Fabricators who dress welds with collaborative robots need a right-angle air grinder made for the arm. Hand grinders strapped to a robot sit crooked, and they keep running when the robot stops. Dealers sell and fit the tool, so it must go onto common arms with ordinary spanners and take wheels and hose fittings from any supplier.

The arm supplies all the motion and tilts the wheel to the work. Operators swap the grinder for other tools several times a shift, by hand. It must not fall if someone starts a change by mistake. The guard must turn to suit the job, and the exhaust must turn away from people and dust. The air is filtered and oiled; the surroundings are gritty.

This is a premium product. The maker is a small machine shop. It has no machines for generating or lapping gear teeth, and its lathes cut no taper threads.

| Need | Target or limit |
|---|---|
| Volume | 300 a year |
| Robot face | ISO 9409-1-50-4-M6 |
| Wheel | Type 27, 127 mm, 22.2 bore, 3.2 to 6.4 thick, 80 m/s |
| Spindle thread | 5/8-11 UNC |
| Speed | rated 12,000 rpm, never exceeded |
| Power | 970 W at 6.2 bar and 1,218 L/min |
| Air inlet | 3/8 NPT fittings |
| Peak force at the wheel's rim | 100 N |
| Wheel tilt | 15 to 30 degrees |
| Mass with air shut-off | 3.5 kg at most |
| Robot face to wheel face | 140 mm at most |
| Rim ahead of the robot flange's axis | 110 mm at least |
| Length without hose fitting | 280 mm at most |
| Tool change | no tools, 40 N hand force at most |
| Control | 24 V DC, 0.2 A at most; air shuts off when power fails |

**Design reasoning**

**What the brief comes to**

At 12,000 rpm the 127 mm rim runs at π × 0.127 × 200 = 79.8 m/s, so an 80 m/s wheel has no speed to spare. Full power has to come before the governor starts to close at about 10,350 rpm, so it takes 970 / 1,084 rad/s = 0.89 N m at the spindle, or 14.5 N along the rim at 61.5 mm radius. The 100 N peak therefore sizes the structure. Pressing that hard all the time could stall the wheel.

**1. Put the robot behind the spindle, above the motor**

With the flange straight over the spindle, the rim reaches only 63.5 mm ahead. With the flange on the motor's tail, the hose loses its place and the rim load acts about 250 mm out, which is 25 N m. I set the flange 64 mm behind the spindle. The rim then reaches 127.5 mm ahead, and the peak moment is 100 N × 125.5 mm = 12.6 N m.

**2. Hold the grinder without squeezing its motor**

A band round the barrel would pinch the bore in which the motor has running gaps of 0.04 mm. Instead, a cradle of 2.5 mm 5052 sheet holds the housing at two side bosses and at the inlet. The rim load puts 100 × 61.5 / 152 = 40 N on the inlet ring and 140 N on the two ears together. Six turned-down flanges stiffen the sheet.

**3. Change tools with a cam, and keep a second lock**

Four screws would need a key. A dovetail with a sliding jaw needs only a lever, which rests 15 degrees past centre. A rigid cam would jam or rattle as tool plates differ, so it presses through six disc springs. They give an estimated 920 N, or 680 to 1,130 N for 0.15 mm of difference. The moment amounts to 12.6 N m / 44 mm = 286 N across the dovetail. A separate sprung catch holds the plate when the lever is open.

**4. A vane motor, geared down 4 to 3**

A turbine would need far more reduction. The rotor is 28.92 mm in a 33 mm bore, 2 mm off centre, so a vane stands out 4.04 mm at most. The ideal torque is 0.62 N/mm² × 4.04 × 50 × 16.5 mm = 2.1 N m. At 13,800 rpm, where the governor starts to close, the rotor needs 970 / 1,445 rad/s = 0.67 N m, which leaves room for expansion, leakage and friction. Two dowels on the sealing line locate the cylinder, because the gap there is only 0.04 mm.

**5. Bevel teeth that this shop can cut**

Straight teeth are simpler, but they meet all at once, 3,200 times a second. I use 12 and 16 spiral teeth at 30 degrees, module 2, finished along the spiral with a ball mill and then case hardened. At an estimated stall torque of 1.8 N m the tooth force is 1.8 / 0.0136 = 132 N. The pinion's left hand pushes it out of mesh, so it cannot wedge itself in. Shims set the cone distance and the backlash.

**6. Carry the rim load in a short head**

A 6202 ball bearing sits under the gear and a needle bearing above it, 37.5 mm apart between centres. The 6.15 N m tipping moment puts 164 N on each. At the 8 mm journal's root the bending stress is 164 × 22.5 / 50.3 = 73 MPa. A notch factor of 3 for the sharp corner makes it 220 MPa, within the 500 MPa or so that hardened 16MnCr5 bears in reversed bending.

**7. Govern the speed at the inlet**

A pressure regulator cannot hold an unloaded vane motor to 12,000 rpm. Two weights on the rotor's tail push a sleeve valve toward its seat. The spring starts at 12.5 N/mm × 4.5 mm = 56 N and the weights match it at about 10,350 rpm of the spindle. Inlet air on the valve's 12.5 mm cup would push back with 76 N, more than the spring, so a fixed piston closes the cup and takes that force.

**8. Lead the exhaust through the casting**

The A356 housing has a cored jacket round the motor and a curved duct of about 150 mm², which could not be milled from solid. A chamber follows, then a cap that turns by hand round a felt lining. Its three 7 mm holes total 115 mm² and are the tightest place.

**9. Shut the air off electrically**

A bought, normally closed 3/2 valve draws 3 W / 24 V = 125 mA. Loss of power closes the supply and vents the grinder. The valve mounts on the arm or its base, and the cell's hose joins it to the inlet.

**10. Standard wheels and hoses**

The flange nut turns over for wheels under 6 mm thick. The inlet is 3/8-18 NPSC, a straight thread that takes NPT fittings with sealant.

**Making it**

- Housing: sand cast round one core, then bored. At 300 a year a die would not pay.
- Cradle: laser cut, bent and welded. The locating holes are drilled afterwards in a jig, so welding cannot move them.
- Changer: milled from 6061 plate, with a steel jaw and lever where the cam works.
- Motor: iron end plates, a hardened cylinder, and laminate vanes that run on the oiled air.
- Round parts: turned, and ground where bearings or running faces need it.
- Bought: bearings, disc springs, O-rings, wheel, valve, plug and 3 m cable.

**Assembly and service**

1. Press the front bearing into its plate. Fit spacer, plate and washer to the rotor and tighten the pinion.
2. Add cylinder and vanes, then the rear plate with its bearing and shield. Press that bearing on until the cylinder is just snug, then screw on the governor.
3. Fit needle bearing, oiler and wicks to the housing. Slide in shim and motor and close with the sleeve.
4. Insert the spindle with its gear and shim, then the felt and lock ring.
5. Fit exhaust cap and spacer. Dowel and screw the tool plate to the cradle, then hang the grinder in it with the inlet adapter and two M8 screws.
6. Add the guard, set square, then back flange, wheel and nut.
7. Fit catch, jaw and lever to the changer's robot half and bolt it to the arm. Open the lever, slide the tool in until the catch snaps, and close the lever.

The wheel comes off with a pin spanner on the nut and a thin flat one on the back flange. The flat one, 37 mm across and 3 mm thick, is no stock size and must come with the tool. For motor service the cradle comes off first, then the sleeve.

**Check against the brief**

| Target | Verdict |
|---|---|
| 300 a year | suits the processes chosen; not costed |
| Robot face | met: 50 mm circle, four M6, 31.5 spigot, 6 mm dowel; an ordinary 5 mm key fits the screws |
| Wheel and thread | sizes met: 3.2 to 6.4 thick; 5/8-11; 79.8 m/s at 12,000 rpm, so the 80 m/s limit waits for the trip |
| Speed limit | not met until an overspeed trip is added; the governor should be shut by 12,000 rpm, to be tested |
| Power and air use | to be tested on a brake, with the trip in and the governor set lower |
| 3/8 NPT inlet | met, with sealant |
| 100 N at the rim | the spindle's stress is low; the cradle's, at its bends and welds, has still to be worked out; changer stiffness to be tested |
| Tilt | met with the guard square, as it is set: at 15 degrees its ends clear the work by about 9 mm with a 6.4 mm wheel and 6 mm with a 3.2 mm one; a 3.2 mm wheel worn below about 81 mm would let them touch, so it must be changed sooner |
| 3.5 kg | about 3.1 kg estimated without the trip; to be weighed with it |
| Face to face | met: 123.9 mm |
| Rim ahead | met: 127.5 mm |
| Length | 250.5 mm as drawn; the trip may add 29.5 mm at most |
| Tool change | the changer needs no tools; about 20 N estimated, to be tested; the air hose needs a quick coupling from the cell |
| Control | met: 125 mA, closed without power |
| Change started by mistake | the catch alone then holds the tool; to be tested |
| Guard and exhaust turn | cap met, by hand; the guard turns once its M6 clamp screw is loosened, but how far it may turn at low tilt is not settled |
| Gritty surroundings | a felt ring and a sealed bearing guard the spindle; the changer's dovetail lies open while the tool is off, so it must be tried with grinding dust and given a cover if it jams |

**A wheel that could burst, or still be turning**

- There is no separate overspeed trip, so speed safety rests on one governor. Before release the grinder needs a separate trip that latches the inlet air shut before the spindle passes 12,000 rpm, tested with the governor blocked and no wheel fitted. The governor, which may shut only at 12,000 rpm, must be set lower to stay clear of the trip; together they may cost some power, length and mass. Neither change is in the model yet: it has no trip, and its governor still starts to close at about 10,350 rpm.
- The wheel has no brake and coasts after shut-off. The manual must therefore tell dealers to fit the cell with a gate that stays locked until the wheel has stopped; this lengthens each tool change. Before release the run-down must be timed, so that they know how long that takes.

**Weak spots still open**

- The guard is set square, but it can be turned. At 15 degrees of tilt, 23 degrees off square would leave about 2 mm under one end with a new 6.4 mm wheel, and a 3.2 mm wheel would let the guard touch the work. For thin or worn wheels at low tilt it must stay square. The brief wants it to turn, so its skirt must become shallower, or the buyer must say how far it has to turn at 15 degrees; neither is done yet.
- The teeth are not lapped, so noise and contact pattern need checking on each pair.

design.py (build123d, millimetres) builds the pieces and their assembly, and ends with product, the parts list, where each made piece names the folder of its shop programs. Its other words: bodies: what moves as one, the first standing still; joins: how the copies of a body hold; joints: a tree, each at 0 in the pose drawn; after: joints that move first; holds_by: the pair that keeps a setting, or hand, or load; stops: copies that meet at the end of a range; couples: gears, screws, belts and cables; followers: pushed along until they touch; springs: their two ends; cables: drawn only; order: each copy with the way it comes from, and how far; show: about six seconds of the product at work; stands: false if it is held, hung or bolted down; mounted: what a wall, door or bench holds; comes_out: pulls right out; part_of: the larger machine; yearly: how many are made in a year; spec: the ratings, loads, sizes and flows of such a product; aside: pushed off its place meanwhile; drives: what moves each axis; tools: tool points with their payload; tolerances: datums, sizes and fits that matter, by piece. Part 1 of 3:

FILE: design.py
"""Robotic right angle grinder: a governed 970 W air grinder in a cradle under a manual tool changer, with its solenoid valve."""
import functools
import math

from build123d import *


# The spindle stands on z, the motor runs back along +y, the exhaust points to -x. Heights count from the motor's axis.
AXIS_Z = 72  # the motor's axis over the guard's lip
UP = (Align.CENTER, Align.CENTER, Align.MIN)
DOWN = (Align.CENTER, Align.CENTER, Align.MAX)
COARSE = {3: 0.5, 4: 0.7, 5: 0.8, 6: 1, 8: 1.25}
PRESS = 0.03  # a shaft over the bore that it is pressed into
SEAT = 0.006  # a shaft over its ball bearing's bore, k5
SLIP = 0.04  # a shaft under the bore that it slides into
PIN_PRESS = 0.02  # a reamed hole under its m6 dowel
FELT_PRESS = 0.7  # felt over its bore
SHIM_T = 0.5
M6_HOLE_D, M8_HOLE_D = 6.6, 8.4

# ---- Bearings: bore, outside, width
SPINDLE_BEARING = (15, 35, 11)  # 6202
FRONT_BEARING = (10, 30, 9)  # 6200, clearance C3 because both its rings are tight
REAR_BEARING = (8, 22, 7)  # 608, clearance C3, with shields that don't touch
REAR_JOURNAL = REAR_BEARING[0] + 0.009  # the middle of m5: the fit alone holds the inner ring where it is pressed to
SPINDLE_WASHER_T, MOTOR_WASHER_T = 2, 1.5  # steel shoulders for the two locating bearings, with the shims behind them
NEEDLE_BEARING = (8, 12, 10)  # HK0810
NEEDLE_SEAT, NEEDLE_JOURNAL = NEEDLE_BEARING[1] - 0.03, NEEDLE_BEARING[0] - 0.005  # R6 in light metal, and h6

# ---- Housing, outside
NECK_D, NECK_END, NECK_TOP, NECK_FACE_D, NECK_LEAD = 44, -36, -24, 64, 0.5
HEAD_FOOT_R, HEAD_TOP = 23.5, 22
HEAD_ROWS = [(HEAD_FOOT_R, NECK_END), (HEAD_FOOT_R, NECK_TOP), (23.3, -15), (22.2, -5), (20.5, 5), (17.8, 13.5), (15.2, 18.3), (10.5, 20.8), (0, HEAD_TOP)]  # radius, height
BARREL_R, HOUSING_END = 27.5, 111
BARREL_ROWS = [(0, 14, 14, 16, 15), (10, 25, 22, 21, 20), (20, 29.5, 25.5, 23.5, 23.5), (30, 30, 27, 25, 25.5), (40, 29, 27.5, 26, 27),
               (50, 28, 27.5, 27, 27.5), *((y, *[BARREL_R] * 4) for y in (60, 70, 80, 90)), (101, *[26.6] * 4), (HOUSING_END, *[24.5] * 4)]  # y, then the reach to -x, +x, down, up
BLEND_R = 3
EXHAUST_Z, EXHAUST_FACE, EXHAUST_D, EXHAUST_ROOT_D = -5, 34, 36, 41
LUG_FACE, LUG_D, LUG_ROOT_D = 39.5, 24, 32
LABEL_FROM, LABEL_TO, LABEL_H, LABEL_DEEP = 48, 97, 21, 0.7
OILER_D, OILER_L, OILER_Z, OILER_FACE = 5, 5.5, 2, 21  # the oiler comes 0.04 over its bore

# ---- Housing, inside
MOTOR_D, MOTOR_SEAT = 42, 23
SLEEVE_THREAD, SLEEVE_PITCH, SLEEVE_THREAD_L = 44, 1, 9
PINION_CORE_D, PINION_CORE_FROM, PINION_ROOM_D, PINION_ROOM_FROM = 24.5, 8.5, 27.5, 12
JACKET_D, JACKET_FROM, JACKET_TO = 47, 45, 80  # the exhaust room round the cylinder
# The duct is a crescent of 150 mm2 or more. Each row: y, its middle's and its ends' distance from the motor's axis, the angles of its ends below and above -x, its width.
DUCT_ROWS = [(8, 24, 22.5, 24, 2, 7), (15, 21, 19.8, 32, 14, 7), (22, 22.2, 19.6, 41, 40, 7), (30, 22.6, 19.4, 48, 48, 7), (40, 21.8, 19.8, 56, 56, 7), (48, 19.8, 19.6, 60, 60, 7)]
MUFFLER_D, MUFFLER_FLOOR, POST_D, POST_CAST_D, POST_END, POST_PILOT = 29, 20.5, 15, 18, 47, 2
GEAR_ROOM_D, GEAR_ROOM_TOP = 33, -5.5
BEARING_TOP = -19
BEARING_FOOT = BEARING_TOP - SPINDLE_BEARING[2]
BEARING_SEAT = BEARING_TOP + SPINDLE_WASHER_T + SHIM_T
RING_THREAD, RING_PITCH = 36, 0.75  # left-hand, so that the spindle's drag tightens it
WICK_D, WICK_T, WICK_FOOT, WICK_FLAT = 26, 8, -8, 11.2
WICK_TOP = WICK_FOOT + 2 * WICK_T
NEEDLE_TOP = WICK_TOP + NEEDLE_BEARING[2]
SIDE_SCREW, SIDE_SCREW_L, LUG_TAP, POST_TAP = 8, 20, 17.5, 16

# ---- Spiral bevel stage, 16,000 to 12,000 rpm; the pinion is left-hand, so the drive pushes it out of mesh
# The shop neither generates nor laps bevel teeth: a ball mill finishes the flanks along their spiral before hardening
MODULE, PINION_TEETH, GEAR_TEETH, FACE_WIDTH = 2, 12, 16, 6
PRESSURE_ANGLE, SPIRAL_ANGLE, ADDENDUM, DEDENDUM, BACKLASH = 20, 30, 0.85 * MODULE, 1.1 * MODULE, 0.18
CONE = MODULE * math.hypot(PINION_TEETH, GEAR_TEETH) / 2
GEAR_TURN = 180 / GEAR_TEETH  # a tooth stands in the pinion's lowest gap
GEAR_D, GEAR_HUB_D, GEAR_BORE, GEAR_HEX, GEAR_HEX_FROM = 32.4, 20, 12, 10, -14
PINION_HUB_D, PINION_FLATS, PINION_FLATS_L, PINION_THREAD, PINION_PITCH, PINION_PILOT = 16, 14, 5, 8, 1, 3

# ---- Vane motor, 970 W at 6.2 bar
# The sleeve clamps plates, cylinder and the front bearing's outer ring, which stands proud of its plate, against washer, pinion shim and the housing's seat.
FRONT_BEARING_Y, PROUD, FRONT_WEB = MOTOR_SEAT + SHIM_T + MOTOR_WASHER_T, 0.1, 2.5
FRONT_POCKET = FRONT_BEARING[2] + SHIM_T - PROUD
FRONT_PLATE_Y, FRONT_PLATE_L = FRONT_BEARING_Y + PROUD, FRONT_POCKET + FRONT_WEB
CYLINDER_Y, CYLINDER_L, BORE_D, ECCENTRIC = FRONT_PLATE_Y + FRONT_PLATE_L, 50, 33, 2
END_GAP, SEAL_GAP = 0.04, 0.04  # rotor to each plate, and to the bore at the sealing line
ROTOR_D, ROTOR_L, ROTOR_Y = BORE_D - 2 * ECCENTRIC - 2 * SEAL_GAP, CYLINDER_L - 2 * END_GAP, CYLINDER_Y + END_GAP
SPACER_D, SPACER_L = 14, ROTOR_Y - FRONT_BEARING_Y - FRONT_BEARING[2]  # ground to suit, to centre the rotor between its plates
REAR_PLATE_Y, REAR_FLANGE_T, REAR_PLATE_L, REAR_HUB_D, REAR_WEB = CYLINDER_Y + CYLINDER_L, 4, 11, 27, 2.4
# The rear bearing stands on a shoulder of its plate and is pressed along the rotor until the cylinder is snug between the plates, which takes the end play out of both bearings.
# Its inner ring has room at both ends for that, and the governor seats on the rotor
REAR_SHOULDER_D, REAR_SHOULDER, RING_ROOM_AHEAD, RING_ROOM_BEHIND = 19, 2.8, 0.3, 0.2
REAR_BEARING_Y = REAR_PLATE_Y + REAR_SHOULDER
SHIELD_Y = REAR_BEARING_Y + REAR_BEARING[2]
GOVERNOR_Y = SHIELD_Y + RING_ROOM_BEHIND
ROTOR_NOSE_Y, TAIL_THREAD, TAIL_L = 12, 6, 7  # the tail's thread is left-hand, so that each start tightens the governor
VANES, SLOT_W, SLOT_OFFSET, SLOT_FLOOR = 4, 2.5, 1.5, 5.6
VANE_T, VANE_H, VANE_L, VANE_TIP_R, VANE_TAPER = 2.38, 8.5, CYLINDER_L - 0.12, 1, (12, 3)
PIN_D, PIN_L, PIN_R, PIN_HOLE_D, PIN_SEAT_D, PIN_HOLE_L = 3, 8, 17.7, 3.015, 2.992, 5  # a dowel on the sealing line, light in each iron plate, sets the rotor's gap
INLET_ANGLES, INLET_R, INLET_HOLE_D, PORT_DEEP = (-26, -44), 17.9, 4, 9
INLET_SLOTS, INLET_SLOT_W, INLET_SLOT_D, INLET_SLOT_R = (19.5, 30.5), 6, 12, 11.7  # sawn into the bore, out of line with the exhaust slots
KIDNEY_R, KIDNEY_W, KIDNEY_FROM, KIDNEY_TO = 16.4, 5, -20, -52
LIFT_R, LIFT_W, LIFT_DEEP, LIFT_TO = 7.7, 2.5, 1, -110  # the groove that brings air under the vanes
EXHAUST_SLOTS, EXHAUST_SLOT_W, EXHAUST_SLOT_R, EXHAUST_CHORD = (14, 25, 36), 5, 1, 11
SHIELD_T, SHIELD_BORE = 1, 13
BYPASSES, BYPASS_D, BYPASS_DEEP, BYPASS_ANGLE = 3, 6, 0.5, 30  # grooves in the rear bearing's seat keep the same pressure on both its sides
# Air that leaks past the spacer leaves under the front bearing for the exhaust duct, and not through the gear head; two vents face the duct however the motor is turned
VENTS, VENT_D, VENT_L, VENT_POINT, VENT_ANGLE, VENT_WEB = 6, 5, 10.5, 118, 30, 1.2

# ---- Governor: as set by its screw, it starts to close at 10,350 rpm of the spindle and is shut at 11,350, or by 12,000 against friction and the air on its rim.
# The spring gains 33% over the lift and the weights 11%, so it throttles steadily. There is no separate overspeed trip
GOV_NOSE_D, GOV_NOSE_L, GOV_D, GOV_TOP, GOV_FLATS, GOV_STEM_D, GOV_L = 11.5, 2, 30, 17.5, 12, 7, 24
GOV_SLOT_W, GOV_SLOT_FLOOR, GOV_SLOT_END, GOV_CORNER = 4.2, 12, 3.6, 1.3
GOV_PIVOT_R, GOV_PIVOT_Z, GOV_PIN_D = 11.5, 15.5, 2.5
WEIGHT_T, WEIGHT_W, WEIGHT_L, FINGER_L, FINGER_R = 4, 4, 11, 5.7, 1
GOV_VALVE_D, GOV_VALVE_L, GOV_CUP_D, GOV_FOOT, GOV_LIFT = 15, 19, 12.5, 4.5, 1.5
GOV_SKIRT, GOV_SKIRT_BORE, GOV_SKIRT_PLAY = GOV_TOP - GOV_PIVOT_Z + GOV_LIFT / 2, 9, 0.3  # at half lift the fingers touch it level with their pins, and hardly rub
GOV_LAND_D, GOV_VENT_D, GOV_VENT_Z = 13.2, 3, 8  # a piston shuts the cup, which is vented behind it, so the air doesn't hold the valve open
GOV_PISTON_T, GOV_PISTON_PLAY = 1.2, 0.06
GOV_SPRING = dict(wire=1.5, outer=11.5, active_coils=4, free_length=17.5, fitted_length=13)
GOV_SCREW, GOV_SCREW_L, GOV_TAP = 4, 20, 9.5

# ---- Sleeve and inlet
SLEEVE_Y, SLEEVE_END, SLEEVE_D, SLEEVE_GAP = REAR_PLATE_Y + REAR_FLANGE_T, 151, 48, 0.2
TAPER_FROM, TAPER_TO, SLEEVE_TAIL_D, SLEEVE_HEX = 128, 143, 43, 41
CHAMBER_D, THROAT_D = 36, 12
SEAT_Y = GOVERNOR_Y + GOV_TOP + GOV_VALVE_L + GOV_LIFT
SLEEVE_RING, SLEEVE_RING_Y = (39, 1.5), 97  # O-ring
ADAPTER_THREAD, ADAPTER_PITCH, ADAPTER_RING, ADAPTER_THREAD_L, ADAPTER_SPARE = 24, 1, (25, 1.5), 6, 1.5
# The adapter's thread passes clear through its O-ring, which then rides up a rounded lead-in onto a larger land. The land also centres it in the cradle
ADAPTER_LAND_D, ADAPTER_PLAY, RING_LEAD_ANGLE, RING_LEAD_R = 24.9, 0.1, 18, 1
ADAPTER_D, ADAPTER_END, ADAPTER_FLATS, ADAPTER_FLATS_L, ADAPTER_TIP, ADAPTER_BORE = 32, 187, 27, 13, 140.5, 12
SCREEN_D, SCREEN_L, SCREEN_OPEN_D, MESH_PITCH, MESH_OPENING = 22.6, 2.7, 13.2, 1.15, 0.9  # the wire mesh is finer than the governor's gap
# The inlet is 3/8-18 NPSC, the straight coupling thread that takes NPT fittings with sealant, because the lathe cuts no taper threads
NPT_D, NPT_CORE_D, NPT_PITCH, NPT_L, NPT_RELIEF = 17, 15.1, 25.4 / 18, 12, 3

# ---- Spindle, flanges and wheel
SPINDLE_THREAD, SPINDLE_PITCH, SPINDLE_END = 25.4 * 5 / 8, 25.4 / 11, -64  # 5/8-11 UNC
COLLAR_D, FLANGE_TOP = 19, -39
COLLAR_FLATS, COLLAR_FLATS_H = 17, 2.8  # hold the spindle while the back flange is undone
FLANGE_D, FLANGE_FLATS, FLANGE_FLATS_H, WHEEL_TOP = 42, 37, 5, -51
WHEEL_D, WHEEL_T, WHEEL_BORE, WHEEL_DISH, WHEEL_HUB_D, WHEEL_DISH_D = 127, 6.4, 22.2, 7, 46, 70  # Type 27, 7/8 inch bore
PILOT_D, PILOT_L = WHEEL_BORE - 0.1, 2.8
RELIEF_D, RELIEF_DEEP = 32, 0.8  # the flanges grip the wheel by their rims, away from its bore
NUT_T, PIN_SPANNER, SPANNER_HOLE_D = 6, 30, 4  # the nut is turned over for wheels under 6 thick
FELT_D, FELT_T, RING_SPANNER, RING_HOLE_D = 26, 3, 31, 3
SPINDLE_TURN = -45  # where the flats stand

# ---- Guard
GUARD_D, GUARD_T, GUARD_CROWN_D, GUARD_SHOULDER, GUARD_LIP_D, GUARD_CORNER = 150, 2, 76, -48.5, 133, 5
GUARD_HOLE_D, GUARD_CROWN_R, GUARD_TURN, BAND_FOOT = 45, 30, 0, FLANGE_TOP + 0.5  # a 3 mm spanner passes under the crown
BAND_T, BAND_H, BAND_GAP, BAND_BEND, BAND_FLAT, BAND_REACH, BAND_SCREW_R, BAND_TURN = 2.5, 12.5, 3.7, 2.5, 2.7, 43, 34.5, 185
WASHER_M6, LUG_PACKING = (12, 6.4, 1.6), 2  # the lugs are drawn down onto washers, chosen to leave 0.5 to draw, so they can't fold and the band stays taut
KEEPER, KEEPER_L, KEEPER_Z, KEEPER_ANGLE = 3, 4, -31.5, -120  # a set screw of the collar runs in a groove of the neck, so a loose guard can't drop

# ---- Exhaust cap
CAP_L, CAP_WALL, CAP_CORNER = 10.8, 2.5, 3.5
CAP_HOLE_D, CAP_HOLE_AT, CAP_HOLES = 7, 4.6, (-30, 0, 30)
CAP_RING, CAP_RECESS_D, CAP_RECESS = (15, 1.5), 19.5, 1
CAP_SPACER_D, CRADLE_LEAD = 26, 1  # spacer and sleeve have a lead-in for the cradle
LINING_D, LINING_T = 22, 8  # the muffler's felt lines the post, and the air passes round it

# ---- Cradle: the outer faces in plan, going round from the front left corner
SHEET_T, SHEET_R, CRADLE_TOP = 2.5, 2.5, 36.5
NEAR_EAR, FAR_EAR, CRADLE_FRONT, CRADLE_KINK, RING_R = -51, LUG_FACE + SHEET_T, -11, 42, 25
CRADLE_REAR = SLEEVE_END + SHEET_T
CRADLE_PLAN = [(NEAR_EAR, CRADLE_FRONT), (FAR_EAR, CRADLE_FRONT), (FAR_EAR, CRADLE_KINK), (RING_R, CRADLE_REAR), (-RING_R, CRADLE_REAR), (NEAR_EAR, CRADLE_KINK)]
LIP_FOOT, ARCH_TOP, ARCH_FRONT, ARCH_REAR, EAR_R, FAR_EAR_BACK = 24, 26.5, 21.5, 15, 10.5, 14
EAR_KNEE = (27, 11, 6)  # the near ear's back edge: y and z of its knee, y of its foot
WINDOW_XS, WINDOW_Y, WINDOW_W, WINDOW_L = (-22, 5), 6, 19, 12

# ---- Tool changer: x runs toward the lever, depths count down from the robot's flange
CHANGER_Y, CHANGER_TURN, CHANGER_D, CHANGER_T, PLATE_D, PLATE_T, PLATE_GAP = 64, 135, 82, 20, 66, 2.8, 0.2
CHANGER_TOP = CRADLE_TOP + PLATE_T + PLATE_GAP + CHANGER_T
ISO_CIRCLE, ISO_SPIGOT_D, ISO_SPIGOT_H, ISO_SCREW, ISO_DOWEL, DOWEL_ANGLE = 50, 31.5, 6, 6, 6, 135  # ISO 9409-1-50-4-M6
DOWEL_DEEP, DOWEL_L, ISO_GRIP, ISO_BORE_D = 7, 12, 5.7, 11
RAYS, RAY_FROM, RAY_W, RAY_DEEP = 8, 18.2, 4, 2  # slots from the spigot out to each screw and dowel hole
PORTS, PORT_L = [(36.5, -25, 4.5), (34, 52, 8), (35.5, 207, 7.5)], 7  # radius, angle, diameter
PIVOT_R, PIVOT_ANGLE, PIVOT_D, PIVOT_L, LOBE_R, LOBE_ROOTS, LOBE_BLEND = 42.5, 12, 4, 18, 7.5, (-8, 32), 4.5
NOTCH_ANGLE, NOTCH_W, NOTCH_DEEP, NOTCH_R = 96, 19, 3.2, 3.2
NICK_ANGLE, NICK_W, NICK_DEEP = 54, 5, 2  # in the rim under the lever
EAR_SCREWS, EAR_SCREW, EAR_HOLE_D, EAR_SINK_D = [(35.5, -5), (35.8, 32.5)], 4, 4.3, 9  # radius, angle
TOP_EAR_T, LOWER_EAR_T, LEVER_PLAY = 4.3, 4, 0.2
LEVER_H = CHANGER_T - TOP_EAR_T - LOWER_EAR_T - 2 * LEVER_PLAY
LEVER_T, LEVER_FLARE, LEVER_TIP, LEVER_TIP_R = 3.2, 76, (51.5, 100), 2
# The cam presses on the jaw through disc springs, with 920 N, or 680 to 1,130 N as tool plates differ or wear by 0.15; about 20 N at the finger tip works it.
# The jaw's ramp drives the dovetail against the slot's far wall, end and ceiling.
CEILING, DOVETAIL_W, DOVETAIL_L, DOVETAIL_R, DOVETAIL_ANGLE, DOVETAIL_PLAY, JAW_SIDE_PLAY, DOVETAIL_LEAD = 12, 44, 52, 4, 30, 0.02, 0.06, 3.2
PLATE_DOWEL, PLATE_DOWEL_L, PLATE_DOWELS_APART = 5, 10, 42  # they locate the cradle
EAR_EDGE, EAR_SIDES, EAR_CORNER, EAR_BOSS_D, EAR_BOSS_H, HUB_ROOM_R = 24.8, (-9, 24), 3.2, 6.2, 1.5, 9  # two bosses locate the lower ear
CAM_R, CAM_THROW, PAST_CENTRE, LEVER_OPEN, LEVER_NOSE, PIN_PLAY = 4, 2.2, 15, 115, 7.2, 0.03
JAW_Y, JAW_W, JAW_BITE, JAW_FRONT, JAW_CORNER, JAW_PLAY = 9.3, 12, 1.6, 27.3, 2, 0.05
RAMP_FROM, RAMP_ANGLE, RAMP_SPARE, NOTCH_CUTTER = -3, 20, 0.8, 16
DISC, DISC_FREE_H, DISC_PAIRS, DISC_SQUEEZE = (10, 4.2, 0.6), 0.85, 3, 0.5  # DIN 2093: outside, bore, thickness; nested pairs in series
SHOE_T, SHOE_STEM_D, SHOE_PROUD, SHOE_PLAY = 2.3, 4, 0.45, 0.14
JAW_SPRING = dict(wire=0.9, outer=5.4, active_coils=10, free_length=20, fitted_length=14)  # draws the jaw back
# The second lock is a sprung catch in the slot's ceiling, on the far side. It snaps into the tool plate, which stays on until the catch's tail is pressed
CATCH_X, CATCH_T, CATCH_PLAY, CATCH_ROOF, CATCH_PIN, CATCH_PIN_L, CATCH_WAY_D = 10, 4, 0.15, 5, 3, 14, 4
CATCH_SPOT_X, CATCH_SPOT_W = 21, 5  # a spot face in the rim, on which the drills for the catch's pin start square
CATCH_PIVOT, CATCH_TAIL, CATCH_REACH, CATCH_BITE, CATCH_LAND, CATCH_RAMP, CATCH_LIFT = (-31.5, -8.5), 15.5, 17, 2.4, 1.1, 30, 10
CATCH_RELIEF = 10  # the tooth's face leans back, so that its toe swings clear of the recess's edge
CATCH_SPRING, CATCH_SPRING_ARM, CATCH_SEAT_D = dict(wire=0.5, outer=4, active_coils=4, free_length=8.2, fitted_length=6.5), 10, 4.4
RECESS_W, RECESS_L, RECESS_PLAY = 7.6, 8.5, 0.6

# ---- Solenoid valve, at its catalogue size: x runs from the end cap to the coil
VALVE_W, VALVE_T, END_CAP_L, VALVE_L, PILOT_HOUSING_L, COIL_PLATE_T, COIL_L, COIL_W = 35, 22, 7, 45, 21, 1.5, 28, 33
PORT_P, PORT_A, PORT_R = 18, 29.5, 41
VALVE_NPT_D, VALVE_NPT_L, VALVE_BORE, GALLERY_D, GALLERY_L, SPOOL_STROKE = 13.7, 8, 10, 14, 8, 4  # 1/4 NPT
VALVE_LABEL, VALVE_NOTCH, VALVE_NOTCH_AT = (30, 11, 0.3), (4, 2, 4), 46  # a recess in the top, and a notch in its edge on the outlet's side
PLUG_W, PLUG_GASKET_T, CABLE_D, CORE_D, COPPER_D, STRIPPED = 29, 1.5, 5.5, 1.6, 1, 6
BESIDE_TURN = -49
VALVE_AT, VALVE_LEAN, VALVE_SWING, LOOPS_AT, LOOPS_LEAN = (207, 102, 29), 30, 35, (271, 97, 36), 18
LOOPS = [(91, 8), (97, 0), (77, 0), (114, 0), (86, 0), (95, 5), (73, 5), (95, 3), (78, 2), (87, 6), (69, 0), (87, 0), (66, 0), (76, 1), (81, 9), (99, 9), (72, 11), (117, 8), (92, 2)]  # reach and height at each quarter turn


# ======== Sketch helpers
def polar(radius, angle):
    return radius * math.cos(math.radians(angle)), radius * math.sin(math.radians(angle))


def outline(points, plane=Plane.XY):
    """A closed sketch through (x, y). A third number breaks that corner: a chamfer, or a radius if it is negative."""
    with BuildSketch(plane) as sketch:
        Polygon(*[p[:2] for p in points], align=None)
        for x, y, size in [p for p in points if len(p) > 2]:
            corner = sketch.vertices().sort_by_distance((x, y, 0))[0]
            if size > 0:
                chamfer(corner, size)
            else:
                fillet(corner, -size)
    return sketch.sketch


def section(outside, bore=()):
    """Half the section of a round piece from its outside and its bore, both as (diameter, z) with z rising."""
    back = bore[::-1] or [(0, outside[-1][1]), (0, outside[0][1])]
    return outline([(d / 2, *rest) for d, *rest in [*outside, *back]], Plane.XZ)


def tube(d, length, *edge):
    """A plain outside or bore from z = 0."""
    return [(d, 0, *edge), (d, length, *edge)]


def drill_point(d, point=140):
    return d / 2 / math.tan(math.radians(point / 2))


def drilled(d, depth, plane, thread=0, thread_l=0, point=140):
    """A blind hole into the plane, ending in the drill's point; a thread stands at its major diameter."""
    top = [(d / 2, -thread_l), (thread / 2, -thread_l), (thread / 2, 0)] if thread else [(d / 2, 0)]
    with BuildPart() as hole:
        revolve(outline([(0, 0), (0, -depth - drill_point(d, point)), (d / 2, -depth), *top], Plane.XZ), Axis.Z)
    return plane * hole.part


def tapped(d, length, plane):
    """A blind coarse thread, drilled two pitches deeper."""
    return drilled(d - COARSE[d], length + 2 * COARSE[d], plane, d, length)


def oval(y, near, far, low, high):
    """A section of the barrel: two half ellipses that meet on the parting plane."""
    turns = [math.radians(90 + 15 * k) for k in range(24)]
    with BuildSketch(Plane((0, y, (high - low) / 2), x_dir=(1, 0, 0), z_dir=(0, 1, 0))) as sketch:
        with BuildLine():
            Spline(*[((far if math.cos(a) > 0 else near) * math.cos(a), (high + low) / 2 * math.sin(a)) for a in turns], periodic=True)
        make_face()
    return sketch.sketch


# ======== Housing
MOTOR_AXIS = Plane((0, 0, 0), x_dir=(0, 0, -1), z_dir=(0, 1, 0))  # its x points to the motor's sealing line
EXHAUST_AXIS = Plane((0, 0, EXHAUST_Z), x_dir=(0, -1, 0), z_dir=(-1, 0, 0))
LUG_AXIS = Plane((0, 0, 0), x_dir=(0, 1, 0), z_dir=(1, 0, 0))
THREAD_END = HOUSING_END - SLEEVE_THREAD_L
PINION_ROOM = [(PINION_ROOM_D, PINION_ROOM_FROM), (PINION_ROOM_D, MOTOR_SEAT)]
MOTOR_BORE = [(MOTOR_D, MOTOR_SEAT), (MOTOR_D, THREAD_END - 3.5), (SLEEVE_THREAD - SLEEVE_PITCH, THREAD_END - 2), (SLEEVE_THREAD, THREAD_END - 2), (SLEEVE_THREAD, HOUSING_END)]
MOTOR_RELIEF = (SLEEVE_THREAD + 0.2, THREAD_END - 2, 2)  # diameter, from, width
SPINDLE_BORE = [(RING_THREAD, NECK_END), (RING_THREAD, BEARING_FOOT + 0.5), (SPINDLE_BEARING[1] + 0.25, BEARING_FOOT + 0.5), (SPINDLE_BEARING[1] + 0.25, BEARING_FOOT + 2),
                (SPINDLE_BEARING[1], BEARING_FOOT + 2), (SPINDLE_BEARING[1], BEARING_SEAT), (GEAR_ROOM_D, BEARING_SEAT), (GEAR_ROOM_D, GEAR_ROOM_TOP),
                (WICK_D, GEAR_ROOM_TOP), (WICK_D, WICK_TOP), (NEEDLE_SEAT, WICK_TOP), (NEEDLE_SEAT, NEEDLE_TOP)]
NECK_GROOVE = (NECK_D - 3.4, KEEPER_Z - 1.6, 3.2)  # root, from, width


@functools.cache
def housing_skin():
    """Head, barrel and the two side bosses, blended into one another."""
    with BuildPart() as skin:
        with BuildSketch(Plane.XZ.rotated((0, 0, 180))):
            with BuildLine():
                Spline(*HEAD_ROWS, tangents=((0, 1), (-1, 0)))
                Polyline(HEAD_ROWS[-1], (0, NECK_END), HEAD_ROWS[0])
            make_face()
        revolve(axis=Axis.Z)
        loft([oval(*row) for row in BARREL_ROWS])
        fillet(skin.edges(Select.NEW), BLEND_R)
        with Locations(EXHAUST_AXIS.offset(6) * Rot(Z=180)):
            Cone(EXHAUST_ROOT_D / 2, EXHAUST_D / 2, EXHAUST_FACE - 6, align=UP)
        fillet(skin.edges(Select.NEW), BLEND_R)
        with Locations(LUG_AXIS.offset(10)):
            Cone(LUG_ROOT_D / 2, LUG_D / 2, LUG_FACE - 10, align=UP)
        fillet(skin.edges(Select.NEW), BLEND_R)
        fillet(skin.faces().sort_by(Axis.X)[-1].edges(), 1.5)
        with BuildPart(mode=Mode.SUBTRACT):  # the label's recess
            with BuildSketch(Plane.YZ.offset(-BARREL_R - 2)):
                with Locations(((LABEL_FROM + LABEL_TO) / 2, 0)):
                    RectangleRounded(LABEL_TO - LABEL_FROM, LABEL_H, 1.5)
            extrude(amount=8, taper=3)
            with Locations(MOTOR_AXIS):
                Cylinder(BARREL_R - LABEL_DEEP, HOUSING_END, align=UP, mode=Mode.SUBTRACT)
    return skin.part


def duct_section(y, middle, ends, below, above, width):
    with BuildSketch() as crescent:
        SlotArc(ThreePointArc(polar(ends, 90 - below), polar(middle, 90 + (above - below) / 2), polar(ends, 90 + above), mode=Mode.PRIVATE), width)
    return MOTOR_AXIS.offset(y) * crescent.sketch


@functools.cache
def cored_rooms():
    """What stays as cast: the front of the pinion's room, and the exhaust's way from the jacket through the duct to the muffler"""
    with BuildPart() as rooms:
        with Locations(MOTOR_AXIS.offset(PINION_CORE_FROM)):
            Cylinder(PINION_CORE_D / 2, JACKET_FROM, align=UP)
        jacket = [(MOTOR_D - 4, JACKET_FROM - 4), (JACKET_D, JACKET_FROM, -2), (JACKET_D, JACKET_TO, -2), (MOTOR_D - 4, JACKET_TO + 4)]
        revolve(MOTOR_AXIS * section(jacket), Axis.Y)
        loft([duct_section(*row) for row in DUCT_ROWS])
        muffler = section([(MUFFLER_D, MUFFLER_FLOOR, -2), (MUFFLER_D, POST_END + 3)], [(POST_CAST_D, MUFFLER_FLOOR, -2), (POST_CAST_D, POST_END + 3)])
        revolve(EXHAUST_AXIS * muffler, Axis(EXHAUST_AXIS.origin, EXHAUST_AXIS.z_dir))
    return rooms.part


def make_housing():
    with BuildPart() as housing:
        add(housing_skin())
        add(cored_rooms(), mode=Mode.SUBTRACT)
        with Locations(EXHAUST_AXIS.offset(EXHAUST_FACE)):  # the post that the exhaust cap turns on
            Cylinder(POST_CAST_D / 2 + 1, 2, align=UP, mode=Mode.SUBTRACT)
            Cylinder((POST_D - 0.1) / 2, POST_END - EXHAUST_FACE, align=UP)
        neck = [(NECK_D - 2 * NECK_LEAD, NECK_END), (NECK_D, NECK_END + NECK_LEAD), (NECK_D, NECK_TOP)]
        revolve(section([(NECK_FACE_D, NECK_END), (NECK_FACE_D, NECK_TOP)], neck), Axis.Z, mode=Mode.SUBTRACT)
        revolve(grooves([NECK_GROOVE]), Axis.Z, mode=Mode.SUBTRACT)
        revolve(section(SPINDLE_BORE), Axis.Z, mode=Mode.SUBTRACT)
        revolve(MOTOR_AXIS * section(PINION_ROOM + MOTOR_BORE), Axis.Y, mode=Mode.SUBTRACT)
        with Locations(MOTOR_AXIS.offset(MOTOR_RELIEF[1])):
            Cylinder(MOTOR_RELIEF[0] / 2, MOTOR_RELIEF[2], align=UP, mode=Mode.SUBTRACT)
        add(tapped(SIDE_SCREW, POST_TAP, EXHAUST_AXIS.offset(POST_END)), mode=Mode.SUBTRACT)
        add(tapped(SIDE_SCREW, LUG_TAP, LUG_AXIS.offset(LUG_FACE)), mode=Mode.SUBTRACT)
        with Locations(Plane.XZ * Pos(0, OILER_Z)):
            Cylinder(OILER_D / 2, HEAD_FOOT_R, align=UP, mode=Mode.SUBTRACT)
    return housing.part


# ======== Sleeve and inlet: z runs back along the motor, from the spindle
RING_GROOVE_W, RING_GROOVE_H = 2.1, 1.2  # for a cord of 1.5
SLEEVE_SHOULDER = HOUSING_END + SLEEVE_GAP
SLEEVE_OUT = [(MOTOR_D - 0.1, SLEEVE_Y, 0.4), (MOTOR_D - 0.1, THREAD_END + 1), (SLEEVE_THREAD, THREAD_END + 1, 0.6),
              (SLEEVE_THREAD, SLEEVE_SHOULDER), (SLEEVE_D, SLEEVE_SHOULDER, 0.3), (SLEEVE_D, TAPER_FROM), (SLEEVE_TAIL_D, TAPER_TO), (SLEEVE_TAIL_D, SLEEVE_END, CRADLE_LEAD + (SLEEVE_TAIL_D - SLEEVE_HEX) / 2)]
SLEEVE_GROOVES = [(MOTOR_D - 2 * RING_GROOVE_H, SLEEVE_RING_Y - RING_GROOVE_W, RING_GROOVE_W), (SLEEVE_THREAD - 1.6, SLEEVE_SHOULDER - 2, 2)]  # root, from, width
SLEEVE_CHAMBER = [(CHAMBER_D + 2, SLEEVE_Y), (CHAMBER_D, SLEEVE_Y + 2), (CHAMBER_D, TAPER_FROM - 3), (CHAMBER_D - 10, SEAT_Y), (THROAT_D, SEAT_Y)]
ADAPTER_RELIEF = (ADAPTER_THREAD - 1.6, ADAPTER_TIP + ADAPTER_THREAD_L, 1.5)
RING_LEAD_FROM = sum(ADAPTER_RELIEF[1:])
RING_LEAD_TO = RING_LEAD_FROM + (ADAPTER_LAND_D - ADAPTER_THREAD) / 2 / math.tan(math.radians(RING_LEAD_ANGLE))
SOCKET_THREAD_END = RING_LEAD_FROM - ADAPTER_SPARE  # the adapter could go so much further in
SLEEVE_SOCKET = [(THROAT_D, SEAT_Y + 2.5), (ADAPTER_THREAD - ADAPTER_PITCH, SEAT_Y + 2.5), (ADAPTER_THREAD - ADAPTER_PITCH, ADAPTER_TIP - 1), (ADAPTER_THREAD, ADAPTER_TIP - 1),
                 (ADAPTER_THREAD, SOCKET_THREAD_END), (ADAPTER_LAND_D + 0.2, SOCKET_THREAD_END), (ADAPTER_LAND_D + 0.2, SLEEVE_END - RING_GROOVE_W),
                 (ADAPTER_LAND_D + 2 * RING_GROOVE_H, SLEEVE_END - RING_GROOVE_W), (ADAPTER_LAND_D + 2 * RING_GROOVE_H, SLEEVE_END, 0.2)]


def grooves(rows):
    """The sections of turned grooves, each as (root diameter, from, width)."""
    with BuildSketch(Plane.XZ) as sketch:
        for root, z, width in rows:
            with Locations((root / 2, z)):
                Rectangle(5, width, align=Align.MIN)
    return sketch.sketch


def flats(across, z, length):
    """What two spanner flats take off, square to y."""
    with BuildPart() as off:
        with Locations((0, across / 2 + 10, z), (0, -across / 2 - 10, z)):
            Box(60, 20, length, align=UP)
    return off.part


def make_sleeve():
    with BuildPart() as sleeve:
        revolve(section(SLEEVE_OUT, SLEEVE_CHAMBER + SLEEVE_SOCKET), Axis.Z)
        revolve(grooves(SLEEVE_GROOVES), Axis.Z, mode=Mode.SUBTRACT)
        with BuildSketch(Plane.XY.offset(TAPER_TO)):
            Circle(SLEEVE_D / 2)
            RegularPolygon(SLEEVE_HEX / 2, 6, major_radius=False, mode=Mode.SUBTRACT)
        extrude(amount=SLEEVE_END - TAPER_TO, mode=Mode.SUBTRACT)
    return sleeve.part


ADAPTER_OUT = [(ADAPTER_THREAD, ADAPTER_TIP, 0.8), (ADAPTER_THREAD, RING_LEAD_FROM), (ADAPTER_LAND_D, RING_LEAD_TO, -RING_LEAD_R), (ADAPTER_LAND_D, CRADLE_REAR),
               (ADAPTER_D, CRADLE_REAR, 0.3), (ADAPTER_D, ADAPTER_END, 0.5)]
NPT_FLOOR = ADAPTER_END - NPT_L - NPT_RELIEF
ADAPTER_IN = [(ADAPTER_BORE, ADAPTER_TIP), (ADAPTER_BORE, NPT_FLOOR), (NPT_D, NPT_FLOOR), (NPT_D, ADAPTER_END)]


def make_inlet_adapter():
    with BuildPart() as adapter:
        revolve(section(ADAPTER_OUT, ADAPTER_IN), Axis.Z)
        revolve(grooves([ADAPTER_RELIEF]), Axis.Z, mode=Mode.SUBTRACT)
        add(flats(ADAPTER_FLATS, ADAPTER_END - ADAPTER_FLATS_L, ADAPTER_FLATS_L), mode=Mode.SUBTRACT)
    return adapter.part


# ======== Vane motor: z runs back from each piece's front face, x points to the sealing line, the rotor turns toward -y
CARTRIDGE_D = MOTOR_D - SLIP
FRONT_PLATE_OUT = tube(CARTRIDGE_D, FRONT_PLATE_L, 0.3)
FRONT_SEAT = FRONT_BEARING[1] - 0.005
FRONT_PLATE_IN = [(FRONT_SEAT, 0, 0.4), (FRONT_SEAT, FRONT_POCKET), (SPACER_D + 0.2, FRONT_POCKET), (SPACER_D + 0.2, FRONT_PLATE_L)]
VENT_MOUTHS = [Plane((*polar(CARTRIDGE_D / 2, a), FRONT_PLATE_L - VENT_WEB - VENT_D / 2), z_dir=(*polar(1, a), 0)) for a in range(VENT_ANGLE, 360, 360 // VENTS)]
REAR_PLATE_OUT = [(CARTRIDGE_D, 0, 0.3), (CARTRIDGE_D, REAR_FLANGE_T, 0.3), (REAR_HUB_D, REAR_FLANGE_T), (REAR_HUB_D, REAR_PLATE_L, 0.3)]
REAR_PLATE_IN = [(FRONT_BEARING[0] + 0.1, 0), (FRONT_BEARING[0] + 0.1, REAR_WEB), (REAR_SHOULDER_D, REAR_WEB), (REAR_SHOULDER_D, REAR_SHOULDER),
                 (REAR_BEARING[1], REAR_SHOULDER), (REAR_BEARING[1], REAR_PLATE_L, 0.3)]
BYPASS_R = (REAR_BEARING[1] - BYPASS_D) / 2 + BYPASS_DEEP
SPACER_OUT, SPACER_IN = tube(SPACER_D, SPACER_L, 0.2), tube(FRONT_BEARING[0] + 0.05, SPACER_L, 0.4)
SHIELD_D = REAR_BEARING[1] + PRESS
SHIELD_OUT, SHIELD_IN = [(SHIELD_D, 0, 0.3), (SHIELD_D, SHIELD_T)], tube(SHIELD_BORE, SHIELD_T)
JOURNAL_END = FRONT_BEARING_Y - PINION_PILOT + 0.5 - ROTOR_Y
REAR_JOURNAL_FROM, TAIL_SHOULDER = REAR_BEARING_Y - RING_ROOM_AHEAD - ROTOR_Y, GOVERNOR_Y - ROTOR_Y
ROTOR_OUT = [(PINION_THREAD, ROTOR_NOSE_Y - ROTOR_Y, 0.8), (PINION_THREAD, JOURNAL_END), (FRONT_BEARING[0] + SEAT, JOURNAL_END, 0.3), (FRONT_BEARING[0] + SEAT, 0),
             (ROTOR_D, 0), (ROTOR_D, ROTOR_L), (FRONT_BEARING[0], ROTOR_L), (FRONT_BEARING[0], REAR_JOURNAL_FROM), (REAR_JOURNAL, REAR_JOURNAL_FROM),
             (REAR_JOURNAL, TAIL_SHOULDER, 0.3), (TAIL_THREAD, TAIL_SHOULDER), (TAIL_THREAD, GOVERNOR_Y + TAIL_L - ROTOR_Y, 0.8)]
INLET_SLOT_AT = polar(INLET_SLOT_R, sum(INLET_ANGLES) / 2)
ROTOR_GROOVES = [(PINION_THREAD - 1.5, JOURNAL_END - 2, 2), (TAIL_THREAD - 1.4, TAIL_SHOULDER, 2)]
VANE_OUTLINE = [(0, 0), (0, VANE_L), (VANE_TAPER[1] - VANE_H, VANE_L), (-VANE_H, VANE_L - VANE_TAPER[0]), (-VANE_H, VANE_TAPER[0]), (VANE_TAPER[1] - VANE_H, 0)]


def arc_slot(radius, start, end, width):
    with BuildSketch() as sketch:
        SlotArc(CenterArc((0, 0), radius, start, end - start, mode=Mode.PRIVATE), width)
    return sketch.sketch


def cylinder_port():
    """The pocket at each end of the cylinder that opens the inlet holes to the bore."""
    with BuildSketch() as port:
        add(arc_slot(BORE_D / 2 - 0.5, *INLET_ANGLES, 2 * (INLET_R - BORE_D / 2 + 0.5) + INLET_HOLE_D + 0.2))
    return port.sketch


def lift_groove():
    with BuildSketch() as groove:
        add(arc_slot(LIFT_R, INLET_ANGLES[1], LIFT_TO, LIFT_W))
        with Locations(polar((LIFT_R + KIDNEY_R) / 2, INLET_ANGLES[1])):
            SlotCenterToCenter(KIDNEY_R - LIFT_R, LIFT_W, rotation=INLET_ANGLES[1])
    return groove.sketch


def make_cylinder():
    with BuildPart() as cylinder:
        revolve(section(tube(CARTRIDGE_D, CYLINDER_L, 0.3)), Axis.Z)
        with Locations((-ECCENTRIC, 0)):
            Cylinder(BORE_D / 2, CYLINDER_L, align=UP, mode=Mode.SUBTRACT)
        with Locations(*[polar(INLET_R, a) for a in INLET_ANGLES]):
            Cylinder(INLET_HOLE_D / 2, CYLINDER_L, align=UP, mode=Mode.SUBTRACT)
        for z in (0, CYLINDER_L - PORT_DEEP):
            extrude(Pos(Z=z) * cylinder_port(), PORT_DEEP, dir=(0, 0, 1), mode=Mode.SUBTRACT)
        with Locations(*[(*INLET_SLOT_AT, z) for z in INLET_SLOTS]):
            Cylinder(INLET_SLOT_D / 2, INLET_SLOT_W, mode=Mode.SUBTRACT)
        for end in (Plane((PIN_R, 0, 0), z_dir=(0, 0, -1)), Plane((PIN_R, 0, CYLINDER_L))):
            add(drilled(PIN_HOLE_D, PIN_HOLE_L, end), mode=Mode.SUBTRACT)
        with BuildSketch(Plane.YZ), Locations(*[(EXHAUST_CHORD + MOTOR_D / 2, z) for z in EXHAUST_SLOTS]):
            RectangleRounded(MOTOR_D, EXHAUST_SLOT_W, EXHAUST_SLOT_R)
        extrude(amount=MOTOR_D, both=True, mode=Mode.SUBTRACT)
    return cylinder.part


def make_front_plate():
    with BuildPart() as plate:
        revolve(section(FRONT_PLATE_OUT, FRONT_PLATE_IN), Axis.Z)
        add(drilled(PIN_SEAT_D, PIN_HOLE_L, Plane((PIN_R, 0, FRONT_PLATE_L))), mode=Mode.SUBTRACT)
        for mouth in VENT_MOUTHS:
            add(drilled(VENT_D, VENT_L, mouth, point=VENT_POINT), mode=Mode.SUBTRACT)
    return plate.part


def make_rear_plate():
    with BuildPart() as plate:
        revolve(section(REAR_PLATE_OUT, REAR_PLATE_IN), Axis.Z)
        extrude(arc_slot(KIDNEY_R, KIDNEY_FROM, KIDNEY_TO, KIDNEY_W), REAR_FLANGE_T, dir=(0, 0, 1), mode=Mode.SUBTRACT)
        extrude(lift_groove(), LIFT_DEEP, dir=(0, 0, 1), mode=Mode.SUBTRACT)
        with Locations((PIN_R, 0)):
            Cylinder(PIN_SEAT_D / 2, REAR_FLANGE_T, align=UP, mode=Mode.SUBTRACT)
        with Locations((0, 0, REAR_WEB)), PolarLocations(BYPASS_R, BYPASSES, BYPASS_ANGLE):
            Cylinder(BYPASS_D / 2, REAR_PLATE_L, align=UP, mode=Mode.SUBTRACT)
    return plate.part


def make_rotor():
    with BuildPart() as rotor:
        revolve(section(ROTOR_OUT), Axis.Z)
        revolve(grooves(ROTOR_GROOVES), Axis.Z, mode=Mode.SUBTRACT)
        with BuildSketch():
            with PolarLocations(0, VANES), Locations((SLOT_FLOOR, SLOT_OFFSET)):
                Rectangle(ROTOR_D / 2, SLOT_W, align=(Align.MIN, Align.CENTER))
        extrude(amount=ROTOR_L, mode=Mode.SUBTRACT)
    return rotor.part


def make_vane():
    """Its tip lies along z; the tapered foot lets air under it."""
    with BuildPart() as vane:
        extrude(outline(VANE_OUTLINE, Plane.XZ), VANE_T / 2, both=True)
        fillet(vane.edges().filter_by(Axis.Z).group_by(Axis.X)[-1], VANE_TIP_R)
    return vane.part


def vane_reach(angle):
    """How far from the axis the tip of the vane in that slot stands, on the bore."""
    x, y = polar(ECCENTRIC, 180 - angle)
    across = abs(SLOT_OFFSET - y) + VANE_T / 2 - VANE_TIP_R
    return x + math.sqrt((BORE_D / 2 - VANE_TIP_R) ** 2 - across ** 2) + VANE_TIP_R - 0.01


def make_rotor_spacer():
    with BuildPart() as spacer:
        revolve(section(SPACER_OUT, SPACER_IN), Axis.Z)
    return spacer.part


def make_bearing_shield():
    with BuildPart() as shield:
        revolve(section(SHIELD_OUT, SHIELD_IN), Axis.Z)
    return shield.part


# ======== Flat rings: outside, bore, thickness
ROTOR_SHIM = (FRONT_BEARING[1] - 0.4, 25, SHIM_T)
MOTOR_WASHER = (MOTOR_D - 0.3, 25, MOTOR_WASHER_T)
PINION_SHIM = (MOTOR_D - 0.3, PINION_ROOM_D, SHIM_T)  # sets the pinion's cone distance, and passes over its teeth
SPINDLE_WASHER = (SPINDLE_BEARING[1] - 0.2, 30, SPINDLE_WASHER_T)
SPINDLE_SHIM = (SPINDLE_BEARING[1] - 0.2, GEAR_ROOM_D - 0.2, SHIM_T)  # sets the backlash, and passes over the gear
FELT_RING = (FELT_D + FELT_PRESS, COLLAR_D, FELT_T)
MUFFLER = (LINING_D, POST_D - FELT_PRESS, LINING_T)
WICK = (WICK_D + FELT_PRESS, NEEDLE_BEARING[0] - FELT_PRESS, WICK_T)


def ring(outside, bore, thickness):
    with BuildPart() as flat:
        Cylinder(outside / 2, thickness, align=UP)
        Hole(bore / 2)
    return flat.part


def make_rotor_shim():
    return ring(*ROTOR_SHIM)


def make_motor_washer():
    return ring(*MOTOR_WASHER)


def make_pinion_shim():
    return ring(*PINION_SHIM)


def make_spindle_washer():
    return ring(*SPINDLE_WASHER)


def make_spindle_shim():
    return ring(*SPINDLE_SHIM)


def make_felt_ring():
    return ring(*FELT_RING)


def make_muffler_felt():
    return ring(*MUFFLER)


def make_wick():
    """It hugs the spindle, whose film of oil runs down into the gear's dish and is flung out through the teeth. Its foot and its flat also wipe the teeth's toes."""
    with BuildPart() as wick:
        add(ring(*WICK))
        split(bisect_by=Plane.XZ.offset(-WICK_FLAT))
    return wick.part


# ======== Governor, screwed onto the rotor's tail with thread lock: z runs back from the tail's shoulder
GOV_BODY_OUT = [(GOV_NOSE_D, 0, 0.3), (GOV_NOSE_D, GOV_NOSE_L), (GOV_D, GOV_NOSE_L, 0.4), (GOV_D, GOV_TOP, 0.3), (GOV_STEM_D - SLIP, GOV_TOP), (GOV_STEM_D - SLIP, GOV_L, 0.3)]
GOV_VALVE_OUT = [(GOV_VALVE_D, -GOV_SKIRT, 0.2), (GOV_VALVE_D, GOV_VALVE_L, (GOV_VALVE_D - GOV_LAND_D) / 2)]
GOV_VALVE_IN = [(GOV_SKIRT_BORE, -GOV_SKIRT), (GOV_SKIRT_BORE, 0), (GOV_STEM_D, 0, 0.3), (GOV_STEM_D, GOV_FOOT), (GOV_CUP_D, GOV_FOOT), (GOV_CUP_D, GOV_VALVE_L)]
GOV_PISTON_OUT, GOV_PISTON_IN = tube(GOV_CUP_D - GOV_PISTON_PLAY, GOV_PISTON_T), tube(GOV_SCREW + 0.2, GOV_PISTON_T)
FINGER_RISE = GOV_TOP - GOV_SKIRT - GOV_PIVOT_Z - FINGER_R


def governor_slots():
    with BuildSketch() as slots:
        with PolarLocations(GOV_SLOT_END, 2):
            RectangleRounded(GOV_D / 2, GOV_SLOT_W, GOV_CORNER, align=(Align.MIN, Align.CENTER))
    return slots.sketch


def skirt_room():
    with BuildSketch() as room:
        Circle(GOV_VALVE_D / 2 + GOV_SKIRT_PLAY)
        Circle(GOV_SKIRT_BORE / 2 - GOV_SKIRT_PLAY, mode=Mode.SUBTRACT)
    return room.sketch


def make_governor_body():
    with BuildPart() as body:
        revolve(section(GOV_BODY_OUT), Axis.Z)
        add(flats(GOV_FLATS, GOV_NOSE_L, GOV_TOP), mode=Mode.SUBTRACT)
        extrude(Pos(Z=GOV_SLOT_FLOOR) * governor_slots(), GOV_TOP - GOV_SLOT_FLOOR, mode=Mode.SUBTRACT)
        extrude(Pos(Z=GOV_TOP) * skirt_room(), -GOV_SKIRT - GOV_SKIRT_PLAY, mode=Mode.SUBTRACT)
        with Locations(Plane.XZ), Locations((GOV_PIVOT_R, GOV_PIVOT_Z), (-GOV_PIVOT_R, GOV_PIVOT_Z)):
            Cylinder((GOV_PIN_D - PIN_PRESS) / 2, GOV_D, mode=Mode.SUBTRACT)
        add(tapped(TAIL_THREAD, TAIL_L + 1.5, Plane((0, 0, 0), z_dir=(0, 0, -1))), mode=Mode.SUBTRACT)
        add(tapped(GOV_SCREW, GOV_TAP, Plane.XY.offset(GOV_L)), mode=Mode.SUBTRACT)
    return body.part


def weight_outline():
    """A bell crank about its pin: the heavy arm along y, the finger toward -x."""
    with BuildSketch() as crank:
        add(outline([(WEIGHT_W / 2, FINGER_RISE - FINGER_R, -2.5), (WEIGHT_W / 2, WEIGHT_L, -0.5), (-WEIGHT_W / 2, WEIGHT_L, -0.5), (-WEIGHT_W / 2, FINGER_RISE + 0.8, -0.8),
                     (-FINGER_L, FINGER_RISE + 0.8), (-FINGER_L, FINGER_RISE - FINGER_R)]))
        with Locations((-FINGER_L, FINGER_RISE)):
            Circle(FINGER_R)
    return crank.sketch


def make_governor_weight():
    with BuildPart() as weight:
        extrude(weight_outline(), WEIGHT_T / 2, both=True)
        Hole((GOV_PIN_D + 0.05) / 2)
    return weight.part


def make_governor_valve():
    with BuildPart() as valve:
        revolve(section(GOV_VALVE_OUT, GOV_VALVE_IN), Axis.Z)
        with Locations(Plane.YZ * Pos(0, GOV_VENT_Z)):
            Hole(GOV_VENT_D / 2)
    return valve.part


def make_governor_piston():
    with BuildPart() as piston:
        revolve(section(GOV_PISTON_OUT, GOV_PISTON_IN), Axis.Z)
    return piston.part


def coil_spring(wire, outer, fitted_length, **_):
    return ring(outer, outer - 2 * wire, fitted_length)

def make_governor_spring():
    return coil_spring(**GOV_SPRING)


# ======== Bevel gears: the cones' apex is the origin, each gear lies below it
def cone_point(teeth, height, distance=CONE):
    """Diameter and z of a point of the tooth: its height over the pitch cone as at the heel, and its distance from the apex."""
    sine, share = MODULE * teeth / 2 / CONE, distance / CONE
    cosine = math.sqrt(1 - sine ** 2)
    return 2 * share * (CONE * sine + height * cosine), share * (height * sine - CONE * cosine)


def spiral_turn(teeth, distance):
    """How far a tooth has wound about the axis, from the middle of its face to that distance from the apex."""
    hand, sine = 1 if teeth == PINION_TEETH else -1, MODULE * teeth / 2 / CONE
    return hand * math.degrees(math.tan(math.radians(SPIRAL_ANGLE)) * math.log(distance / (CONE - FACE_WIDTH / 2)) / sine)


def gap_point(teeth, height, distance, share=1):
    """A point of a tooth gap's flank, on the plane square to the pitch cone at that distance: the involute of the back cone, seen from the apex."""
    pitch_d, pitch_z = cone_point(teeth, 0)
    cosine = -pitch_z / CONE
    pitch_r = pitch_d / 2 / cosine
    base_r = pitch_r * math.cos(math.atan(math.tan(math.radians(PRESSURE_ANGLE)) / math.cos(math.radians(SPIRAL_ANGLE))))
    involute = lambda r: math.tan(a := math.acos(min(base_r / r, 1))) - a
    half = (math.pi * MODULE + BACKLASH) / 4 / pitch_r + involute(pitch_r + height) - involute(pitch_r)
    d, z = cone_point(teeth, height)
    ray = Vector(*polar(d / 2, math.degrees(share * half / cosine)), z)
    middle, reach = Vector(pitch_d / 2, 0, pitch_z).normalized(), distance
    for _ in range(8):  # each point winds by its own distance from the apex
        wound = ray.normalized().rotate(Axis.Z, spiral_turn(teeth, reach) - spiral_turn(teeth, distance))
        reach = distance / wound.dot(middle)
    return (wound * reach).rotate(Axis.Z, spiral_turn(teeth, distance))


FLANK_FOOT, FLANK_TOP = 0.2 - DEDENDUM, ADDENDUM + 0.15


def gap_section(teeth, distance):
    heights = [FLANK_FOOT + (FLANK_TOP - FLANK_FOOT) * k / 7 for k in range(8)]
    left, right = ([gap_point(teeth, h, distance, side) for h in heights] for side in (1, -1))
    with BuildLine() as gap:
        Spline(*left)
        Spline(*right)
        ThreePointArc(left[0], gap_point(teeth, -DEDENDUM, distance, 0), right[0])
        ThreePointArc(left[-1], gap_point(teeth, FLANK_TOP + 0.5, distance, 0), right[-1])
    return Face(gap.wire())


def tooth_gap(teeth):
    with BuildPart() as gap:
        loft([gap_section(teeth, TOE - 1 + (FACE_WIDTH + 2) * k / 4) for k in range(5)])
    return gap.part


TOE, BELOW_ROOT = CONE - FACE_WIDTH, -DEDENDUM - 1
GEAR_BACK, GEAR_DISH = cone_point(GEAR_TEETH, BELOW_ROOT - 0.5), cone_point(GEAR_TEETH, BELOW_ROOT, TOE)
GEAR_TIP = cone_point(GEAR_TEETH, ADDENDUM)
GEAR_RIM = cone_point(GEAR_TEETH, (GEAR_D - MODULE * GEAR_TEETH) / (GEAR_TIP[0] - MODULE * GEAR_TEETH) * ADDENDUM)
GEAR_OUT = [(GEAR_HUB_D, BEARING_TOP, 0.3), (GEAR_HUB_D, GEAR_BACK[1]), GEAR_BACK, GEAR_RIM, (GEAR_D, GEAR_TIP[1] * GEAR_D / GEAR_TIP[0]), cone_point(GEAR_TEETH, ADDENDUM, TOE)]
GEAR_IN = [(GEAR_BORE, BEARING_TOP, 0.4), (GEAR_BORE, GEAR_HEX_FROM), (GEAR_HEX, GEAR_HEX_FROM), (GEAR_HEX, GEAR_DISH[1]), GEAR_DISH]
PINION_BACK, PINION_DISH = cone_point(PINION_TEETH, BELOW_ROOT - 0.5), cone_point(PINION_TEETH, BELOW_ROOT, TOE)
PINION_OUT = [(PINION_HUB_D, -FRONT_BEARING_Y, 0.3), (PINION_HUB_D, PINION_BACK[1]), PINION_BACK, cone_point(PINION_TEETH, ADDENDUM), cone_point(PINION_TEETH, ADDENDUM, TOE)]
PINION_PILOT_D = FRONT_BEARING[0] + 0.02
PINION_IN = [(PINION_PILOT_D, -FRONT_BEARING_Y, 0.3), (PINION_PILOT_D, PINION_PILOT - FRONT_BEARING_Y), (PINION_THREAD, PINION_PILOT - FRONT_BEARING_Y),
             (PINION_THREAD, PINION_DISH[1]), PINION_DISH]


def make_gear():
    with BuildPart() as gear:
        revolve(section(GEAR_OUT, GEAR_IN), Axis.Z)
        with PolarLocations(0, GEAR_TEETH):
            add(tooth_gap(GEAR_TEETH), mode=Mode.SUBTRACT)
        with BuildSketch():
            RegularPolygon(GEAR_HEX / 2 + 0.01, 6, major_radius=False)
        extrude(amount=GEAR_HEX_FROM, mode=Mode.SUBTRACT)
    return gear.part


def make_pinion():
    with BuildPart() as pinion:
        revolve(section(PINION_OUT, PINION_IN), Axis.Z)
        with PolarLocations(0, PINION_TEETH):
            add(tooth_gap(PINION_TEETH), mode=Mode.SUBTRACT)
        add(flats(PINION_FLATS, -FRONT_BEARING_Y, PINION_FLATS_L), mode=Mode.SUBTRACT)
    return pinion.part


# ======== Spindle and what it carries: z is the height over the motor's axis
HEX_TOP = -9.5
SPINDLE_OUT = [(SPINDLE_THREAD, SPINDLE_END, 1.6), (SPINDLE_THREAD, FLANGE_TOP), (COLLAR_D, FLANGE_TOP, 0.3), (COLLAR_D, BEARING_FOOT, 0.3), (SPINDLE_BEARING[0] + SEAT, BEARING_FOOT, -0.5),
               (SPINDLE_BEARING[0] + SEAT, BEARING_TOP - 0.2, 0.4), (GEAR_BORE + PRESS, BEARING_TOP - 0.2), (GEAR_BORE + PRESS, GEAR_HEX_FROM - 0.3), (11.3, GEAR_HEX_FROM - 0.3),
               (11.3, HEX_TOP, 0.4), (NEEDLE_JOURNAL, HEX_TOP), (NEEDLE_JOURNAL, NEEDLE_TOP - 0.7, 0.6)]
SPINDLE_GROOVES = [(12.6, FLANGE_TOP - 4, 4)]
LOCK_RING_OUT = [(RING_THREAD, NECK_END, 0.6), (RING_THREAD, BEARING_FOOT, 0.6)]
FELT_FOOT = BEARING_FOOT - FELT_T - 0.5
LOCK_RING_IN = [(COLLAR_D + 0.6, NECK_END), (COLLAR_D + 0.6, FELT_FOOT), (FELT_D, FELT_FOOT), (FELT_D, BEARING_FOOT, 0.3)]
FLANGE_OUT = [(PILOT_D, WHEEL_TOP - PILOT_L, 0.4), (PILOT_D, WHEEL_TOP), (FLANGE_D, WHEEL_TOP, 0.4), (FLANGE_D, FLANGE_TOP, 0.4)]
FLANGE_IN = [(SPINDLE_THREAD, WHEEL_TOP - PILOT_L), (SPINDLE_THREAD, FLANGE_TOP)]
